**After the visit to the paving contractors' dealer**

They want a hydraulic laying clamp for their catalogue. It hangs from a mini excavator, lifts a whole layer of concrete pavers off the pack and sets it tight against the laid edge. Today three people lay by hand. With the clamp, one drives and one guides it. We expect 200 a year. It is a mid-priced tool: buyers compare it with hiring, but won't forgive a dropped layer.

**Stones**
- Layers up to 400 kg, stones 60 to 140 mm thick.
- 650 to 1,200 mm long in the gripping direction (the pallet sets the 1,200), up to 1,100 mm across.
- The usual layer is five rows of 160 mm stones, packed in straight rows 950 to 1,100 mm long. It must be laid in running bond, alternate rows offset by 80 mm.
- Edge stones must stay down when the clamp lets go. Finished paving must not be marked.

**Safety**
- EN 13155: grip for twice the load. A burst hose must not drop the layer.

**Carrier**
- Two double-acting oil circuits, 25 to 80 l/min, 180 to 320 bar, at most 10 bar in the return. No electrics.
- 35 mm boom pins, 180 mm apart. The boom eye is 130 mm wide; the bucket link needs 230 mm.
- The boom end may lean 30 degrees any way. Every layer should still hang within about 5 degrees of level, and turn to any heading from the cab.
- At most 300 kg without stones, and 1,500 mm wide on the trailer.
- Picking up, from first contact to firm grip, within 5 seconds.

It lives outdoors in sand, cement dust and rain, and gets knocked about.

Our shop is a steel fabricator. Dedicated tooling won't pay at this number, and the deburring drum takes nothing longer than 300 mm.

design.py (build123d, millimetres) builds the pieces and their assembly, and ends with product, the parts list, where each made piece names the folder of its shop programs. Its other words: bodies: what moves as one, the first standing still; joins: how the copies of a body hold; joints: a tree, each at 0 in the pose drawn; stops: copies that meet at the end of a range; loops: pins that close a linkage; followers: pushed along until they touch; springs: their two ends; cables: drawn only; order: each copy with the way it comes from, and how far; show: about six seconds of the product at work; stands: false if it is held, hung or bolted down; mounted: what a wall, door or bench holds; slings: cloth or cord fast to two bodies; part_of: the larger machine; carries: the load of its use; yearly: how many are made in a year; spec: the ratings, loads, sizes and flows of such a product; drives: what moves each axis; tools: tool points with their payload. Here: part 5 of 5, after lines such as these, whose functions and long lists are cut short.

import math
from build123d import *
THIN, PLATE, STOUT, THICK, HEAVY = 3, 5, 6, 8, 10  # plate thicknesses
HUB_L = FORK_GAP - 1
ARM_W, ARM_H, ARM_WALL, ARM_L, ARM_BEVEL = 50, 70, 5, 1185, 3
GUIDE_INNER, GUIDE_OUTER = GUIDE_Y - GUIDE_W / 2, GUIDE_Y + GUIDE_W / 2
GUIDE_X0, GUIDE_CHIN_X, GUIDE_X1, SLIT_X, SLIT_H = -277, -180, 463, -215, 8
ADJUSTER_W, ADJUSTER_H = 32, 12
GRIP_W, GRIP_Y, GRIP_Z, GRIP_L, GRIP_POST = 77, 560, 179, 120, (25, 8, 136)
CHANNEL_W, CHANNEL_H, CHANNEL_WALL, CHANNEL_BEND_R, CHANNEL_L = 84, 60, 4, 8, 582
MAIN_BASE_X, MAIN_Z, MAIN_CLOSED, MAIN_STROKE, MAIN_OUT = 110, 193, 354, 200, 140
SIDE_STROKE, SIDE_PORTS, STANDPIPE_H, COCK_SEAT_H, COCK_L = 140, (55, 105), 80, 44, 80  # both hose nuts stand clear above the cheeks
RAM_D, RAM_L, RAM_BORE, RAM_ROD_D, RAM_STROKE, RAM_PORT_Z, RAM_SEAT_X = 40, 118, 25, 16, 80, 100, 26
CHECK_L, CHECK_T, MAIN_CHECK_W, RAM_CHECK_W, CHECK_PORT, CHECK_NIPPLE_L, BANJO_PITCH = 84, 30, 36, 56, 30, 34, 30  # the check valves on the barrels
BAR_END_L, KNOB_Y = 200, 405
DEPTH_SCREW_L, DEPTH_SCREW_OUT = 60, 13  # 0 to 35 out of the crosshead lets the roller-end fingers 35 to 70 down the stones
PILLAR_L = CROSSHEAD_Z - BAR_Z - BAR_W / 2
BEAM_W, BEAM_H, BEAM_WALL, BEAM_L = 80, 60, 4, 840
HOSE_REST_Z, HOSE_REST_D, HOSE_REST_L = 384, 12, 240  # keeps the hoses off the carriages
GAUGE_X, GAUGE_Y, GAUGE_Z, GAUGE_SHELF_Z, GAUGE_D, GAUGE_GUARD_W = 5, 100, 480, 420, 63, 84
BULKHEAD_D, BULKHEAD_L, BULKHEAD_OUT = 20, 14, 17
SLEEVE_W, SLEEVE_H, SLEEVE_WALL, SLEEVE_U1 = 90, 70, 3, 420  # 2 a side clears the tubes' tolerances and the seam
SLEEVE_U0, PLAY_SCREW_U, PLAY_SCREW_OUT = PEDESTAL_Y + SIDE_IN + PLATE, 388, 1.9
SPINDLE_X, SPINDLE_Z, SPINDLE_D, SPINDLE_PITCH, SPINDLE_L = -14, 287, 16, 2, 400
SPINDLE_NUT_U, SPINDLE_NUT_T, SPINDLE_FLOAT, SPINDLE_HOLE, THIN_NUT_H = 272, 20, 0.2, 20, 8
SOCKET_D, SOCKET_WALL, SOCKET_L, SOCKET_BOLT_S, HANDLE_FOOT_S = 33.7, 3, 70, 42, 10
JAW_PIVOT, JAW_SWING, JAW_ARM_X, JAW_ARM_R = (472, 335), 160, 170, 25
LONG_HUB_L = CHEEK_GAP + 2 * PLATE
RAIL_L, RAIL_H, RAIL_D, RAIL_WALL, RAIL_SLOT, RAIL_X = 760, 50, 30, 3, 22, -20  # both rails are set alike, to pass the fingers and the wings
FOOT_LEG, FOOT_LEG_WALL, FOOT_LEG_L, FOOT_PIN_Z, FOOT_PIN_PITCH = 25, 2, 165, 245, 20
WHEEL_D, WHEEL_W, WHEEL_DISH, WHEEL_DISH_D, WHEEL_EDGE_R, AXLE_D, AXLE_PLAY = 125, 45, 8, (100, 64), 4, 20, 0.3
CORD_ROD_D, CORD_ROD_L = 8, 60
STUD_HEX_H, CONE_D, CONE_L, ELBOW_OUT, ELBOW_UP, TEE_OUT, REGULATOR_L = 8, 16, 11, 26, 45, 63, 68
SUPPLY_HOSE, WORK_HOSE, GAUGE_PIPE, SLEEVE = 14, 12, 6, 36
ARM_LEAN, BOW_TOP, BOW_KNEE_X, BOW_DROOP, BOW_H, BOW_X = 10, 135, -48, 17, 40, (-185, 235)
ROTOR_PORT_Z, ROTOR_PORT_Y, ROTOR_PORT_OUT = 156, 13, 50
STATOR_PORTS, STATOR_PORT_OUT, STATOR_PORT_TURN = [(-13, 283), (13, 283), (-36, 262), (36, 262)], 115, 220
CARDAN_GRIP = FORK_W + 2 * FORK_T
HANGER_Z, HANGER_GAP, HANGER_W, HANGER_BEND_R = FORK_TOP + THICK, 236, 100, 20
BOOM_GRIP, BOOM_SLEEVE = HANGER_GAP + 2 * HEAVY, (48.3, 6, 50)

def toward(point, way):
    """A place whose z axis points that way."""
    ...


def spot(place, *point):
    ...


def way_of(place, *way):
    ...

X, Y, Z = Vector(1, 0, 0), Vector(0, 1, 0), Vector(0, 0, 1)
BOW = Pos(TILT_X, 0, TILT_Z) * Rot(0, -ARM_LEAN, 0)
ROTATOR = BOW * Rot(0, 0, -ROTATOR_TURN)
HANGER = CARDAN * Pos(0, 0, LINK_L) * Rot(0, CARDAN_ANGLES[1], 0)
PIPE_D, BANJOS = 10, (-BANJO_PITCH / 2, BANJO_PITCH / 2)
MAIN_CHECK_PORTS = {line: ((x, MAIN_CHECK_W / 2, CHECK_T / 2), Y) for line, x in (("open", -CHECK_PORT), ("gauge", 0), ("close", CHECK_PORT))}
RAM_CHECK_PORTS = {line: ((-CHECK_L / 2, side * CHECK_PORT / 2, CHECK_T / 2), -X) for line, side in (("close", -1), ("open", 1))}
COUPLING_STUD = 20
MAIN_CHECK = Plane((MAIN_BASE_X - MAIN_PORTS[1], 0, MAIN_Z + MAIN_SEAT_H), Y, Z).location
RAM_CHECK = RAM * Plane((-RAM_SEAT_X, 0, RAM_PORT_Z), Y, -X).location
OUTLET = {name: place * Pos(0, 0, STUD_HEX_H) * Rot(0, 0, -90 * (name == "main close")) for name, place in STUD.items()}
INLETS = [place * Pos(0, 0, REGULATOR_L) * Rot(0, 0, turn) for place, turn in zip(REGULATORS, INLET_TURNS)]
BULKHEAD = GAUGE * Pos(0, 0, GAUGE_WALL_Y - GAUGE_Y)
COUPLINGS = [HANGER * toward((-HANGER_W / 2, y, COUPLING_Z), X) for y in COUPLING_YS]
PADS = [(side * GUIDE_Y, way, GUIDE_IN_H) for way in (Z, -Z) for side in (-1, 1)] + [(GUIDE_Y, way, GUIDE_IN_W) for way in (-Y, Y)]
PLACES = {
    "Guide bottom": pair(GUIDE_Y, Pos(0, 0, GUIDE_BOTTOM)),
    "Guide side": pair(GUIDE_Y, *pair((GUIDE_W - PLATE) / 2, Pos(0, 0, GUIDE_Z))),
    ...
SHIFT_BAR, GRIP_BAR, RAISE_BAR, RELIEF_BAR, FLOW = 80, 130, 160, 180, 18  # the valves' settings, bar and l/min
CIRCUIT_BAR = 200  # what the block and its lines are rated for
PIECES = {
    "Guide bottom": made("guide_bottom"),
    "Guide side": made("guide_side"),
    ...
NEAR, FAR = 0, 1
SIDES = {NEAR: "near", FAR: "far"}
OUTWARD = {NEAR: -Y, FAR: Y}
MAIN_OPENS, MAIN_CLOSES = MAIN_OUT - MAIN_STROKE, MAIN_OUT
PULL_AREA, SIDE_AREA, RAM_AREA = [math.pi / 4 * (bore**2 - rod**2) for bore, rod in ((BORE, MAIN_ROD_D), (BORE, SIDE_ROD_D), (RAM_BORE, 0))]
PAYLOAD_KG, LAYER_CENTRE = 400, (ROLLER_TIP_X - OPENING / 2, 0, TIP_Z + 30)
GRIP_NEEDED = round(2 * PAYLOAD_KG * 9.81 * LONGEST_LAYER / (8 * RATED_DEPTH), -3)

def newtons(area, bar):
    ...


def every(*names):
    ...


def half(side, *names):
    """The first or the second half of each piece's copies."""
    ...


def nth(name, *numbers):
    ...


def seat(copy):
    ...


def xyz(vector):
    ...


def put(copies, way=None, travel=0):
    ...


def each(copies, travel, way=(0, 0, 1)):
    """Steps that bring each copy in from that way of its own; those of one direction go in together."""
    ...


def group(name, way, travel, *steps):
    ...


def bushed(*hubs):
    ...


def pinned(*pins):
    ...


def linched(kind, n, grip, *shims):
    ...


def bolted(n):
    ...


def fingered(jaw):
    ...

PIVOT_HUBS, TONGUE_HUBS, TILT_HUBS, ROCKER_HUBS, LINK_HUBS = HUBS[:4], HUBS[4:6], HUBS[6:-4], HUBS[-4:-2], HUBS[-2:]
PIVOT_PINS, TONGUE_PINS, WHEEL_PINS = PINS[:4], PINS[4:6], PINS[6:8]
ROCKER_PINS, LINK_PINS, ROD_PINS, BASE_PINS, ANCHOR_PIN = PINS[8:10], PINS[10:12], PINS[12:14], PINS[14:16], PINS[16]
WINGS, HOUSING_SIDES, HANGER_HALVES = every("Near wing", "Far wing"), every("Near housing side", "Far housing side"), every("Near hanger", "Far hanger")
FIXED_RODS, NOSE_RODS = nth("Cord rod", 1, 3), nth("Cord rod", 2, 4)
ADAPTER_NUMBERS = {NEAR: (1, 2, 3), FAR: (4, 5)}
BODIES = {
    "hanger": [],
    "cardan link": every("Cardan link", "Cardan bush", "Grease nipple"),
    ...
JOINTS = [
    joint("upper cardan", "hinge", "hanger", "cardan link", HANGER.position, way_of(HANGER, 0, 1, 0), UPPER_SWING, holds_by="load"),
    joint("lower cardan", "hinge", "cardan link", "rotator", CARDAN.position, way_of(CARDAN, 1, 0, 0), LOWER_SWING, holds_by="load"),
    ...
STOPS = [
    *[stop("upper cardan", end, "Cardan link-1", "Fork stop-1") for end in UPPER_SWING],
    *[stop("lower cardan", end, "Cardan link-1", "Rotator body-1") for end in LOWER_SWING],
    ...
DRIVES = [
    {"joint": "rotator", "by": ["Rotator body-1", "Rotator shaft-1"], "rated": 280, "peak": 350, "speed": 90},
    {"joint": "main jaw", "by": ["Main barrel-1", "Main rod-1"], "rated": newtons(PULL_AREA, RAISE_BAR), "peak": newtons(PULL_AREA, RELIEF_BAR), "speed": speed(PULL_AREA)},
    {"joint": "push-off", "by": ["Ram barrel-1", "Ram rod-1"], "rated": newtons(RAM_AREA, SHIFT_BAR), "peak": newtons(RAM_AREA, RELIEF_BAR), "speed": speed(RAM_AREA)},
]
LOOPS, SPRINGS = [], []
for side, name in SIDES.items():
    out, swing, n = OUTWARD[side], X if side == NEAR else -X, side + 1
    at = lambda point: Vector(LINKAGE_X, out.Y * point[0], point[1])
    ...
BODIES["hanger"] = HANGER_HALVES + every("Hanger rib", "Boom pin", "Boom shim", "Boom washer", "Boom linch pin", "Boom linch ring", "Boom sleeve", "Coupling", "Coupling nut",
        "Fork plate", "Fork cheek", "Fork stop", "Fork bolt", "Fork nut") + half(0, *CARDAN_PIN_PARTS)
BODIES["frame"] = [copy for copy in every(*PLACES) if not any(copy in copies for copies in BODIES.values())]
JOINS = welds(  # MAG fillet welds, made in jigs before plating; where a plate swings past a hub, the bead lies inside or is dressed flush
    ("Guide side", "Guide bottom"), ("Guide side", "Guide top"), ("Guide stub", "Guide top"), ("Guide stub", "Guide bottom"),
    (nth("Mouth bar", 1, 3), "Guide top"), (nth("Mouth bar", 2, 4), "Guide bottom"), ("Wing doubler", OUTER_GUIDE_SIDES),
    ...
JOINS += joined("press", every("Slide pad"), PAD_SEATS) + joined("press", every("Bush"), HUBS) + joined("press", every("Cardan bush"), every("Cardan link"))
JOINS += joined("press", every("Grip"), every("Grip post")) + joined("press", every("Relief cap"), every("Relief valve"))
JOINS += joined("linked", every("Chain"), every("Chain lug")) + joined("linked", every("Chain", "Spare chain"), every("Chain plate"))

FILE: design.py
def side_steps(side):
    """A side carriage with its jaw, linkage and spindle; it is wound onto the beam as one."""
    name, out = SIDES[side], OUTWARD[side]
    hubs, arms, nuts = PIVOT_HUBS[2 * side:2 * side + 2], half(side, "Jaw arm"), half(side, "Spindle lock nut")
    cheeks, rockers, links = half(side, "Cylinder cheek"), half(side, "Rocker"), half(side, "Link")
    brackets, rail_out = half(side, "Pivot bracket"), way_of(seat(half(side, "Rail screw")[0]), 0, 0, 1)
    steps = group(
        f"{name} side", out, SLEEVE_U1,
        put(half(side, "Carriage sleeve")), put(half(side, "Sleeve collar"), -out, 20), put(half(side, "Sleeve cradle"), Z, 60), put(half(side, "Carriage tube"), Z, 60),
        put(half(side, "Spindle bracket"), X, 20), put(cheeks, X, JAW_ARM_X),
        put([ROCKER_HUBS[side]], X, LONG_HUB_L + 10), put(brackets[:1], -X, 20), put(brackets[1:], X, 20), put(hubs, X, HUB_L),
        put(half(side, "Handle socket"), Z, 20),
        *bushed(*hubs, ROCKER_HUBS[side]),
        put(half(side, "Spindle"), out, SPINDLE_L + 10), put([nuts[3]], -out, SPINDLE_L), put([nuts[2]], -out, SPINDLE_L), put([nuts[4]], out, 30),
        put([nuts[5]], out, 30),
        *group(f"{name} cylinder", -Z, 180, put(half(side, "Side barrel", "Side rod")), *each(half(side, "Side cock"), 20)), *pinned(BASE_PINS[side]),
        put(rockers[:1], -X, 15), put(rockers[1:], X, 15), *pinned(ROCKER_PINS[side], ROD_PINS[side]),
        *group(f"{name} jaw", Z, 80,
               put(half(side, "Jaw tube")), put(arms[1:2], -X, 20), put(arms[2:3], X, 20), put(half(side, "Arm web", "Arm cap"), out, 40), put(arms[:1], -X, 20),
               put(arms[3:], X, 20),
               put(half(side, "Jaw tongue"), -Z, 45), put(half(side, "Tongue web"), out, 20), put([TONGUE_HUBS[side]], X, HUB_L), *bushed(TONGUE_HUBS[side])),
        *pinned(*PIVOT_PINS[2 * side:2 * side + 2]),
        *group(f"{name} link", out, 100, put([LINK_HUBS[side]]), put(links[:1], -X, 20), put(links[1:], X, 20), *bushed(LINK_HUBS[side])),
        *pinned(LINK_PINS[side], TONGUE_PINS[side]),
        *group(f"{name} rail carrier", way_of(seat(half(side, "Depth strap")[0]), 0, 0, 1), 130, put(half(side, "Rail carrier")),
        *each(half(side, "Depth strap"), 20, (0, 0, -1))),
        *each(half(side, "Depth bolt"), 35), *each(half(side, "Depth nut"), 16),
        put(half(side, "Rail"), rail_out, 20), put(half(side, "Carrier nut")[:1], -X, 70), put(half(side, "Carrier nut")[1:], X, 70),
        *each(half(side, "Rail screw"), 50))
    steps += [{"put": [nut], "path": [xyz(-out * travel), xyz(X * 160), xyz(Z * 280)]} for nut, travel in ((nuts[1], 2 * THIN_NUT_H + 1), (nuts[0], THIN_NUT_H + 1))]
    for n in ADAPTER_NUMBERS[side]:
        steps += [put(nth("Adapter nut", n), X, RAIL_L)]
        steps += group(f"adapter {n}", rail_out, 35, put(nth("Adapter", n)), put(nth("Adapter lock nut", n), -rail_out, 45),
                put(nth("Adapter washer", n), -rail_out, 35))
    return steps + [*each(half(side, "Handle"), SOCKET_L), *each(half(side, "Handle bolt"), 50), *each(half(side, "Handle nut"), 16)]


def soled(n):
    screws = (2 * n - 1, 2 * n)
    return [put(nth("Sole", n), -Z, 20), *each(nth("Sole screw", *screws), 30), *each(nth("Sole nut", *screws), 16)]


def foot_steps(side):
    name = SIDES[side]
    return [*group(f"{name} foot", -X, 350, put(half(side, "Foot tube")), put(half(side, "Foot post"), -X, 20),
                   *group(f"{name} leg", -Z, FOOT_LEG_L, put(nth("Foot plate", side + 1)), put(half(side, "Foot leg"), Z, 20), *soled(side + 1)),
                   *each(half(side, "Foot pin", "Foot bail"), 60, (-1, 0, 0))),
            *each(half(side, "Spring bolt"), 35)]


def roller_steps(side):
    name, plates, cheeks = SIDES[side], half(side, "Outrigger side"), half(side, "Wheel cheek")
    return [*group(f"{name} outrigger", X, 30, put(half(side, "Outrigger plate")), put(plates, X, 20), put(half(side, "Outrigger floor"), -Z, 30),
                   put(half(side, "Post sleeve"), X, 40), put([FIXED_RODS[side]], Y, CORD_ROD_L + 5)),
            *each(half(side, "Outrigger bolt"), 85), *each(half(side, "Outrigger nut"), 30),
            *group(f"{name} post", Z, 170, put(half(side, "Roller post")), put(half(side, "Post cap"), Z, 20)),
            *each(half(side, "Post pin", "Post bail"), 70, (-1, 0, 0)),
            *group(f"{name} roller", -Z, 60, put(half(side, "Axle")), put(cheeks[:1], -Y, WHEEL_W), put(cheeks[1:], Y, WHEEL_W),
                   put(half(side, "Wheel stop"), Z, 50),
                   put([NOSE_RODS[side]], Y, CORD_ROD_L + 5), *each(half(side, "Wheel"), WHEEL_W), *each(half(side, "Wheel washer"), 15),
                   *each(half(side, "Wheel screw"), 25)),
            *pinned(WHEEL_PINS[side])]


BOW_UP, HANGER_UP, HANGER_Y = way_of(BOW, 0, 0, 1), way_of(HANGER, 0, 0, 1), way_of(HANGER, 0, 1, 0)
ORDER = [  # screws in tapped holes that have no lock nut go in with medium threadlocker
    # the frame is welded, then plated
    put("Bridge"), put(["Pedestal cheek-1"], -Y, GUIDE_OUTER), put(["Pedestal cheek-2"], Y, GUIDE_OUTER), put("Beam", -Y, BEAM_L), put(TILT_HUBS, -Y, HUB_L + 10),
    put("Hose rest", -Y, HOSE_REST_L), put("Gauge bracket", Y, 20),
    *[put(nth("Adjuster nut", side + 3), OUTWARD[side], 2 * ADJUSTER_W) for side in SIDES],
    put(HOUSING_SIDES, -X, 120), *each("Cover lug", 20),
    *[step for side, name in SIDES.items() for step in group(
        f"{name} guide", -Z, 100, put(half(side, "Guide bottom")), put(half(side, "Guide side"), Z, 20), put(half(side, "Guide top"), Z, 20),
        put(half(side, "Guide stub"), X, 20), put(half(side, "Mouth bar"), -X, 30),
        put(nth("Adjuster nut", side + 1) + half(side, "Spring lug", "Chain lug"), Z, 20), put(half(side, "Foot sleeve"), OUTWARD[side], 20),
        put(half(side, "Spring bolt nut"), OUTWARD[side], 20))],
    put("Spindle nut", X, 30), put(every("Lower deck", "Upper deck"), X, 300), put("Roller jaw face", -Z, 120), put(WINGS, -X, 60), put("Wing spacer", Z, 80),
    *[put(half(side, "Wing doubler"), OUTWARD[side], 20) for side in SIDES], put("Wing top", Z, 20),
    # the slide pads go in through the guides' mouths, where a clamp presses their front spigots home; the arms then keep them in
    *[{"put": [pad], "path": [xyz(-way * (PLATE + 3)), xyz(X * (GUIDE_X0 - GUIDE_X1))]} for pad, (_, way, _) in zip(every("Slide pad"), PADS)],
    *each("Upright guide", 20), *each("Guide screw", 25),
    *bushed(*TILT_HUBS), *fingered(0),
    *group("valve block", -Z, 250, put("Valve block"), *each(every("Side closing valve", "Main jaw valve", "Side raising valve", "Plug", "Port stud"), 55),
           *each(every("Elbow", "Tee", "Pipe tee"), 20)),
    *each("Block washer", 10), *each("Block screw", 25), *each("Relief valve", 60), *each("Relief cap", 25), *each("Flow regulator", 100), *each("Supply elbow", 20),
    put("Hose clamp", Z, 120), *each("Clamp washer", 10), *each("Clamp screw", 30), *each("Clamp nut", 16),
    *each("Gauge union", BULKHEAD_L + 2, (0, 0, -1)), *each("Gauge nut", 20), *each("Gauge seal", 20), *each("Gauge", 20),
    *[step for side in SIDES for step in foot_steps(side)],
    *group("main cylinder", -Z, 150, put(every("Main barrel", "Main rod")), *each("Main check valve", 20), *each(half(0, "Banjo bolt"), 45), *each("Accumulator", 20)),
    *pinned(ANCHOR_PIN),
    *group("sand jaw", -X, ARM_L, put("Sand jaw face"), put("Sand jaw back", -X, 130), put("Root plate", X, 130), put(every("Slide arm", "Width channel"), X, 130),
           put("Arm gusset", X, 60), put("Channel stop", X, CHANNEL_L), *each("Stop nut", 20), put("Grip post", Z, 20), *fingered(1), put("Grip", Z, GRIP_L)),
    *each("Width pin", CHANNEL_W + 15), *each("Stop screw", 20),
    *group("ram", Z, 90, put(every("Ram barrel", "Ram rod")), *each("Ram check valve", 20), *each(half(1, "Banjo bolt"), 45)), *each("Ram screw", 25),
    *group("push bar", -Z, 300, put("Push bar"), put(every("Push upright", "Pillar", "Knob nut"), Z, 50), put(half(1, "Foot plate"), -Z, 20), *soled(3), *soled(4),
           put("Push spring", Z, PILLAR_L + 5), put(["Bar end-1"], -Y, BAR_END_L), put(["Bar end-2"], Y, BAR_END_L), *each("Knob", 20)),
    put("Crosshead", Z, 20), *each("Crosshead screw", 30), put("Depth screw nut", Z, 20), put("Depth screw", Z, DEPTH_SCREW_L), *each("Buffer", 20, (0, 0, -1)),
    *each("Buffer bolt", 45), *each("Buffer nut", 20),
    *[step for side in SIDES for step in side_steps(side) + roller_steps(side)], {"put": every("Cord"), "in_place": "threaded"},
    *[step for side, name in SIDES.items() for step in (
        {"group": f"{name} play screw", "steps": [put(nth("Adjuster screw", side + 3)), put(nth("Adjuster lock nut", side + 3), Z, 30)]},
        {"put": [f"@{name} play screw"], "path": [xyz(-Z * (ADJUSTER_H + BEAM_WALL + PLAY_SCREW_OUT + 0.6)), xyz(OUTWARD[side] * 2 * ADJUSTER_W)]})],
    put(nth("Adjuster lock nut", 1, 2), Z, 20), put(nth("Adjuster screw", 1, 2), Z, 35), put("Cover", -X + Z / 2, 60), *each("Cover screw", 15),
    *group("bow", Z, 70, put("Bow top"), put("Bow side", -BOW_UP, 20), put("Socket web", -BOW_UP, 150), *each("Spring plate", 20, (-1, 0, 0)),
    *each("Chain plate", 20, (1, 0, 0))),
    *bolted(1), {"put": every("Chain", "Spare chain"), "in_place": "opened"},
    *[{"put": half(side, "Drawbar spring"), "path": [xyz(way_of(seat(half(side, "Drawbar spring")[0]), 0, 0, 28)), xyz(OUTWARD[side] * 120)]} for side in SIDES],
    *each("Lug bolt", 55), *each("Lug nut", 20),
    put(every("Rotator shaft", "Rotator body"), BOW_UP, 60), *bolted(2), *each("Rotator guard", 35, (1, 0, 0)), *each("Guard screw", 15),
    *group("cardan link", BOW_UP, 80, put("Cardan link"), *each(nth("Cardan bush", 1, 3), 25, (0, 0, -1)), *each(nth("Cardan bush", 2, 4), 25),
    *each("Grease nipple", 10)),
    *linched("Cardan", 2, CARDAN_GRIP),
    *group("hanger", HANGER_UP, 80, put("Near hanger"), put("Far hanger", HANGER_Y, 20), *each("Hanger rib", 20, (-1, 0, 0)), put("Boom sleeve", HANGER_UP, 250),
           *group("fork", -HANGER_UP, 20, put("Fork plate"), put("Fork stop", -HANGER_UP, 20), put("Fork cheek", -HANGER_UP, 20)), *each("Fork bolt", 40),
           {"put": every("Fork nut"), "path": [xyz(HANGER_UP * 20), xyz(way_of(HANGER, HANGER_W, 0, 0))]},
           *each("Coupling", 40), *each("Coupling nut", 35)),
    *linched("Cardan", 1, CARDAN_GRIP),
    *linched("Boom", 1, BOOM_GRIP, "Boom shim"), *linched("Boom", 2, BOOM_GRIP, "Boom shim"),
]


def hose(d, *stations, finish="black rubber"):
    """Stations (body, point) or (body, point, heading); without a heading it runs from its last to its next station."""
    points = [Vector(station[1]) for station in stations]
    heading = lambda k: Vector(stations[k][2]) if len(stations[k]) > 2 else points[k + 1] - points[k - 1]
    return {"d": d, "finish": finish, "through": [[station[0], xyz(points[k]), xyz(heading(k).normalized())] for k, station in enumerate(stations)]}


def pipe(d, start, first_leg, corners, last_leg, end):
    """A steel pipe on the frame, bent to three diameters."""
    line, bends = [start[1], start[1] + start[2] * first_leg, *map(Vector, corners), end[1] - end[2] * last_leg, end[1]], []
    for before, corner, after in zip(line, line[1:], line[2:]):
        into, out = (corner - before).normalized(), (after - corner).normalized()
        tangent = 3 * d * math.tan(math.radians(into.get_angle(out) / 2))
        bends += [("frame", corner - into * tangent, into), ("frame", corner + out * tangent, out)]
    return hose(d, start, *bends, end, finish="zinc steel")


def leaves(body, place, *point_and_way):
    return body, spot(place, *point_and_way[:3]), way_of(place, *point_and_way[3:])


def enters(body, place, *point_and_way):
    return body, spot(place, *point_and_way[:3]), -way_of(place, *point_and_way[3:])


def check_port(valve, ports, line):
    return enters("frame", valve * toward(*ports[line]), 0, 0, CHECK_NIPPLE_L, 0, 0, 1)


def on(body, *stations):
    return [(body, s[:3], s[3:]) if len(s) > 3 else (body, s) for s in stations]


BRANCH, RUN, CLAMPED_L = (ELBOW_UP, 0, ELBOW_OUT, 1, 0, 0), (ELBOW_UP, 0, TEE_OUT, 1, 0, 0), 25
BOOM_BIGHTS, BIGHT_WAY = [(-395, 15, 920), (-368, 50, 932), (-352, 82, 935), (-340, 115, 928)], (-0.15, -0.3, -1)
SUPPLY_LOOP = [(-305, -82, 580, -1, -0.25, -0.6), (-400, -92, 525, -1, 0.2, -0.45), (-488, 22, 495, -0.1, 1, -0.15), (-430, 128, 470, 1, 0.65, -0.35)]
# The loops are eased to the hoses' least bend radii, 85 for the supply and 75 for the rest
RAM_LOOP = [(205, 42, 455, 1, 0.2, 0.4), (315, 35, 468, 1, -0.35, -0.2), (409, -55, 385, 0.66, -0.8, -0.66), (386, -159, 298, -1.17, -0.44, -0.71)]
ROUTES = {  # stations between the fittings: point and heading
    "close supply": [(-233, -26, 633, -0.6, -0.58, -0.55), (-371, 157, 409, 0.52, 0.09, -0.85)],
    "open supply": [(-232, -46, 639, -0.72, -0.48, -0.5), (-385, 145, 471, 0.97, 0.22, -0.12)],
    "ram close": [(-79, -79, 430, 0.94, 0.33, 0.06), (61, -29, 439, 0.92, 0.39, 0.07), (293, -134, 276, -0.65, 0.75, 0.1)],
    "ram open": [(-104, -63, 426, 0.96, 0.24, 0.12), (57, -29, 425, 0.96, 0.29, 0.05), (327, -154, 266, -0.91, 0.28, -0.32)],
    "near side open": [(-135, -58, 406, 0.59, -0.77, 0.25), (100, -55, 393, 0.93, 0.25, -0.27), (208, -68, 470, 0, -0.39, 0.92), (127, -129, 532, -0.93, -0.31, -0.22)],
    "near side close": [(-86, -65, 399, 0.96, -0.23, 0.17), (87, -71, 391, 0.99, 0.11, 0.02), (174, -88, 475, 0.03, -0.46, 0.89), (115, -156, 531, -0.85, -0.52, -0.1)],
    "far side open": [(-153, 29, 406, 0.84, 0.51, 0.17), (-48, 58, 397, 0.98, 0.06, -0.19), (104, 40, 369, 0.97, -0.23, -0.08),
            (198, 73, 457, -0.14, 0.55, 0.82), (119, 131, 501, -0.94, 0.27, -0.23)],
    "far side close": [(-165, 14, 419, 0.51, 0.85, 0.11), (-55, 74, 410, 0.98, 0.17, -0.11), (98, 75, 398, 0.99, -0.12, -0.03),
            (186, 104, 474, 0, 0.51, 0.86), (120, 165, 531, -0.91, 0.4, -0.09)],
}


def beside(route, dy, dz):
    return [(x, y + dy, z + dz, *heading) for x, y, z, *heading in route]


# Supply: the carrier's two double-acting circuits, 25 to 80 l/min at 180 to 320 bar; there are no electrics.
#   Couplings 1, 4 -> rotator motor. Couplings 2, 3 -> the rotator's two passages -> flow regulators -> the block's close and open galleries;
#   the relief valve lies between the two galleries, and the carrier's own takes the flow that is left over.
#   Close: the ram lifts the push bar; the side jaws close from SHIFT_BAR; the main jaw closes from GRIP_BAR; from RAISE_BAR both
#   sides of the side cylinders are fed, which raises the side jaws again.
#   Hold: check valves on the barrels of the main cylinder and the ram keep the grip, and the push bar up, whichever hose fails. The
#   accumulator follows the stones as they settle, and the gauge shows the pressure that is shut in.
#   Open: the ram's check valve unlocks first, and the springs press the bar on the edge row; only then does the pressure rise, unlock the
#   main check valve and open the jaw.
#   The side cocks park the side jaws, for layers that are narrower than the rails or are not shifted.
HOSES = [hose(SUPPLY_HOSE, leaves("hanger", coupling, 0, 0, -COUPLING_STUD - 16, 0, 0, -1), ("rotator", bight, BIGHT_WAY),
        enters("rotator", ROTATOR * Rot(0, 0, STATOR_PORT_TURN), STATOR_PORT_OUT, *port, 1, 0, 0))
         for coupling, port, bight in zip(COUPLINGS, [STATOR_PORTS[k] for k in (3, 1, 0, 2)], BOOM_BIGHTS)]
# The main barrel rocks on its pin with the slide's play, so both of its pipes run out into the housing's nose and back
LOOP_X, LOOP_Z, LOOP_NEAR_Y, LOOP_FAR_Y, LOOP_LEG = -400, 280, -102, 118, 73
HOSES += [
    pipe(PIPE_D, leaves("frame", OUTLET["open"], 0, 0, TEE_OUT, 0, 0, 1), 25,
            [(-166, -85, 232), (-300, LOOP_NEAR_Y, 246), (LOOP_X, LOOP_NEAR_Y, LOOP_Z), (LOOP_X, -CHECK_PORT, LOOP_Z)], LOOP_LEG,
            check_port(MAIN_CHECK, MAIN_CHECK_PORTS, "open")),
    pipe(PIPE_D, leaves("frame", OUTLET["main close"], *BRANCH), 33, [(-260, LOOP_FAR_Y, 242), (LOOP_X, LOOP_FAR_Y, LOOP_Z), (LOOP_X, CHECK_PORT, LOOP_Z)], LOOP_LEG,
            check_port(MAIN_CHECK, MAIN_CHECK_PORTS, "close")),
    pipe(GAUGE_PIPE, leaves("frame", BULKHEAD, ELBOW_UP, 0, -BULKHEAD_OUT, 1, 0, 0), 110, [(-243, 18, GAUGE_Z), (-243, 18, 285)], 25,
            check_port(MAIN_CHECK, MAIN_CHECK_PORTS, "gauge")),
]
HOSES += [hose(SLEEVE, *on("frame", *loop), finish="black fabric") for loop in (SUPPLY_LOOP, RAM_LOOP)]
for side, line, inlet in zip((1, -1), ("close", "open"), INLETS):
    first, last = ROUTES[line + " supply"]
    HOSES.append(hose(SUPPLY_HOSE, leaves("bow", BOW, -15 - ROTOR_PORT_OUT, side * ROTOR_PORT_Y, ROTOR_PORT_Z, -1, 0, 0), *on("bow", first),
            *on("frame", *beside(SUPPLY_LOOP, 3 * side, -8 * side), last), enters("frame", inlet, *BRANCH)))
    *first, last = ROUTES["ram " + line]
    clamped = [leaves("frame", OUTLET[line] * Pos(CLAMPED_L, 0, 0), *BRANCH)] if line == "close" else []
    HOSES.append(hose(WORK_HOSE, leaves("frame", OUTLET[line], *BRANCH), *clamped, *on("frame", *first, *beside(RAM_LOOP, -5 * side, 5 * side), last),
            check_port(RAM_CHECK, RAM_CHECK_PORTS, line)))
for side, name in SIDES.items():  # each hose runs past its cylinder and back, so that the carriage can be wound out
    nuts = {"side open": (PLACES["Side barrel"][side], 0, STANDPIPE_H, SIDE_PORTS[0], 0, 1, 0), "side close": (PLACES["Side cock"][side], 0, 0, COCK_L, 0, 0, 1)}
    for outlet, nut in nuts.items():
        *first, last = ROUTES[f"{name} {outlet}"]
        HOSES.append(hose(WORK_HOSE, leaves("frame", OUTLET[outlet], *(RUN if side == NEAR else BRANCH)), *on("frame", *first), *on(f"{name} carriage", last),
                enters(f"{name} barrel", *nut)))
SHOW = [
    {"move": {"main jaw": MAIN_OPENS}, "seconds": 0.5},
    {"move": {"near side jaw": JAW_SWING, "far side jaw": JAW_SWING}, "seconds": 1.4},
    {"move": {"main jaw": 50}, "seconds": 0.6},
    {"move": {"near side jaw": 0, "far side jaw": 0, "upper cardan": 8, "lower cardan": -6, "tilt": ARM_LEAN}, "seconds": 1.4},
    {"move": {"rotator": 90}, "seconds": 1.1},
    {"move": {"push-off": -RAM_STROKE}, "seconds": 0.4},
    {"move": {"main jaw": MAIN_OPENS}, "seconds": 0.6},
]

product = {
    "name": "Hydraulic paver laying clamp",
    "yearly": 200,
    "pieces": PIECES,
    "bodies": BODIES,
    "joins": JOINS,
    "joints": JOINTS,
    "stops": STOPS,
    "loops": LOOPS,
    "followers": [{"joint": "push bar", "between": ["Depth screw-1", "Ram rod-1"], "toward": -1}],
    "springs": SPRINGS,
    "slings": [[chain, "frame", "bow"] for chain in every("Chain")],
    "cables": HOSES,
    "drives": DRIVES,
    # The layer hangs between the two rows of fingers, so the tool point lies midway between them; the fixed jaw is its datum.
    "tools": [{"on": "Roller jaw face-1", "at": list(LAYER_CENTRE), "payload_kg": PAYLOAD_KG}],
    "order": ORDER,
    "show": SHOW,
    "carries": [{"on": every("Finger"), "newtons": round(PAYLOAD_KG * 9.81)}],
    "stands": False,
    "mounted": every("Boom sleeve"),  # the sleeves flank the boom's eye; it is the two pins that the boom and its bucket link carry
    "part_of": "mini excavator",
    "spec": {
        "grams": 265000,
        "work": [{"drive": "main jaw", "by": "fluid", "out": "main jaw", "travel": MAIN_STROKE, "newtons": GRIP_NEEDED, "rated": newtons(PULL_AREA, RAISE_BAR)},
                 {"drive": "push-off", "by": "fluid", "out": "push-off", "travel": RAM_STROKE, "newtons": 2900, "rated": newtons(RAM_AREA, SHIFT_BAR)}],
        "loads": [{"joint": "main jaw", "newtons": newtons(PULL_AREA, RELIEF_BAR)}, {"in": "Valve block-1", "bar": CIRCUIT_BAR}],
        "flows": [{"of": "hydraulic oil", "bar": CIRCUIT_BAR, "in": xyz(spot(INLETS[k], ELBOW_UP - 2, 0, ELBOW_OUT)),
        "out": xyz(spot(OUTLET[outlet], ELBOW_UP - 2, 0, ELBOW_OUT)), "bore": 5}
                  for k, outlet in enumerate(("close", "open"))],
    },
}
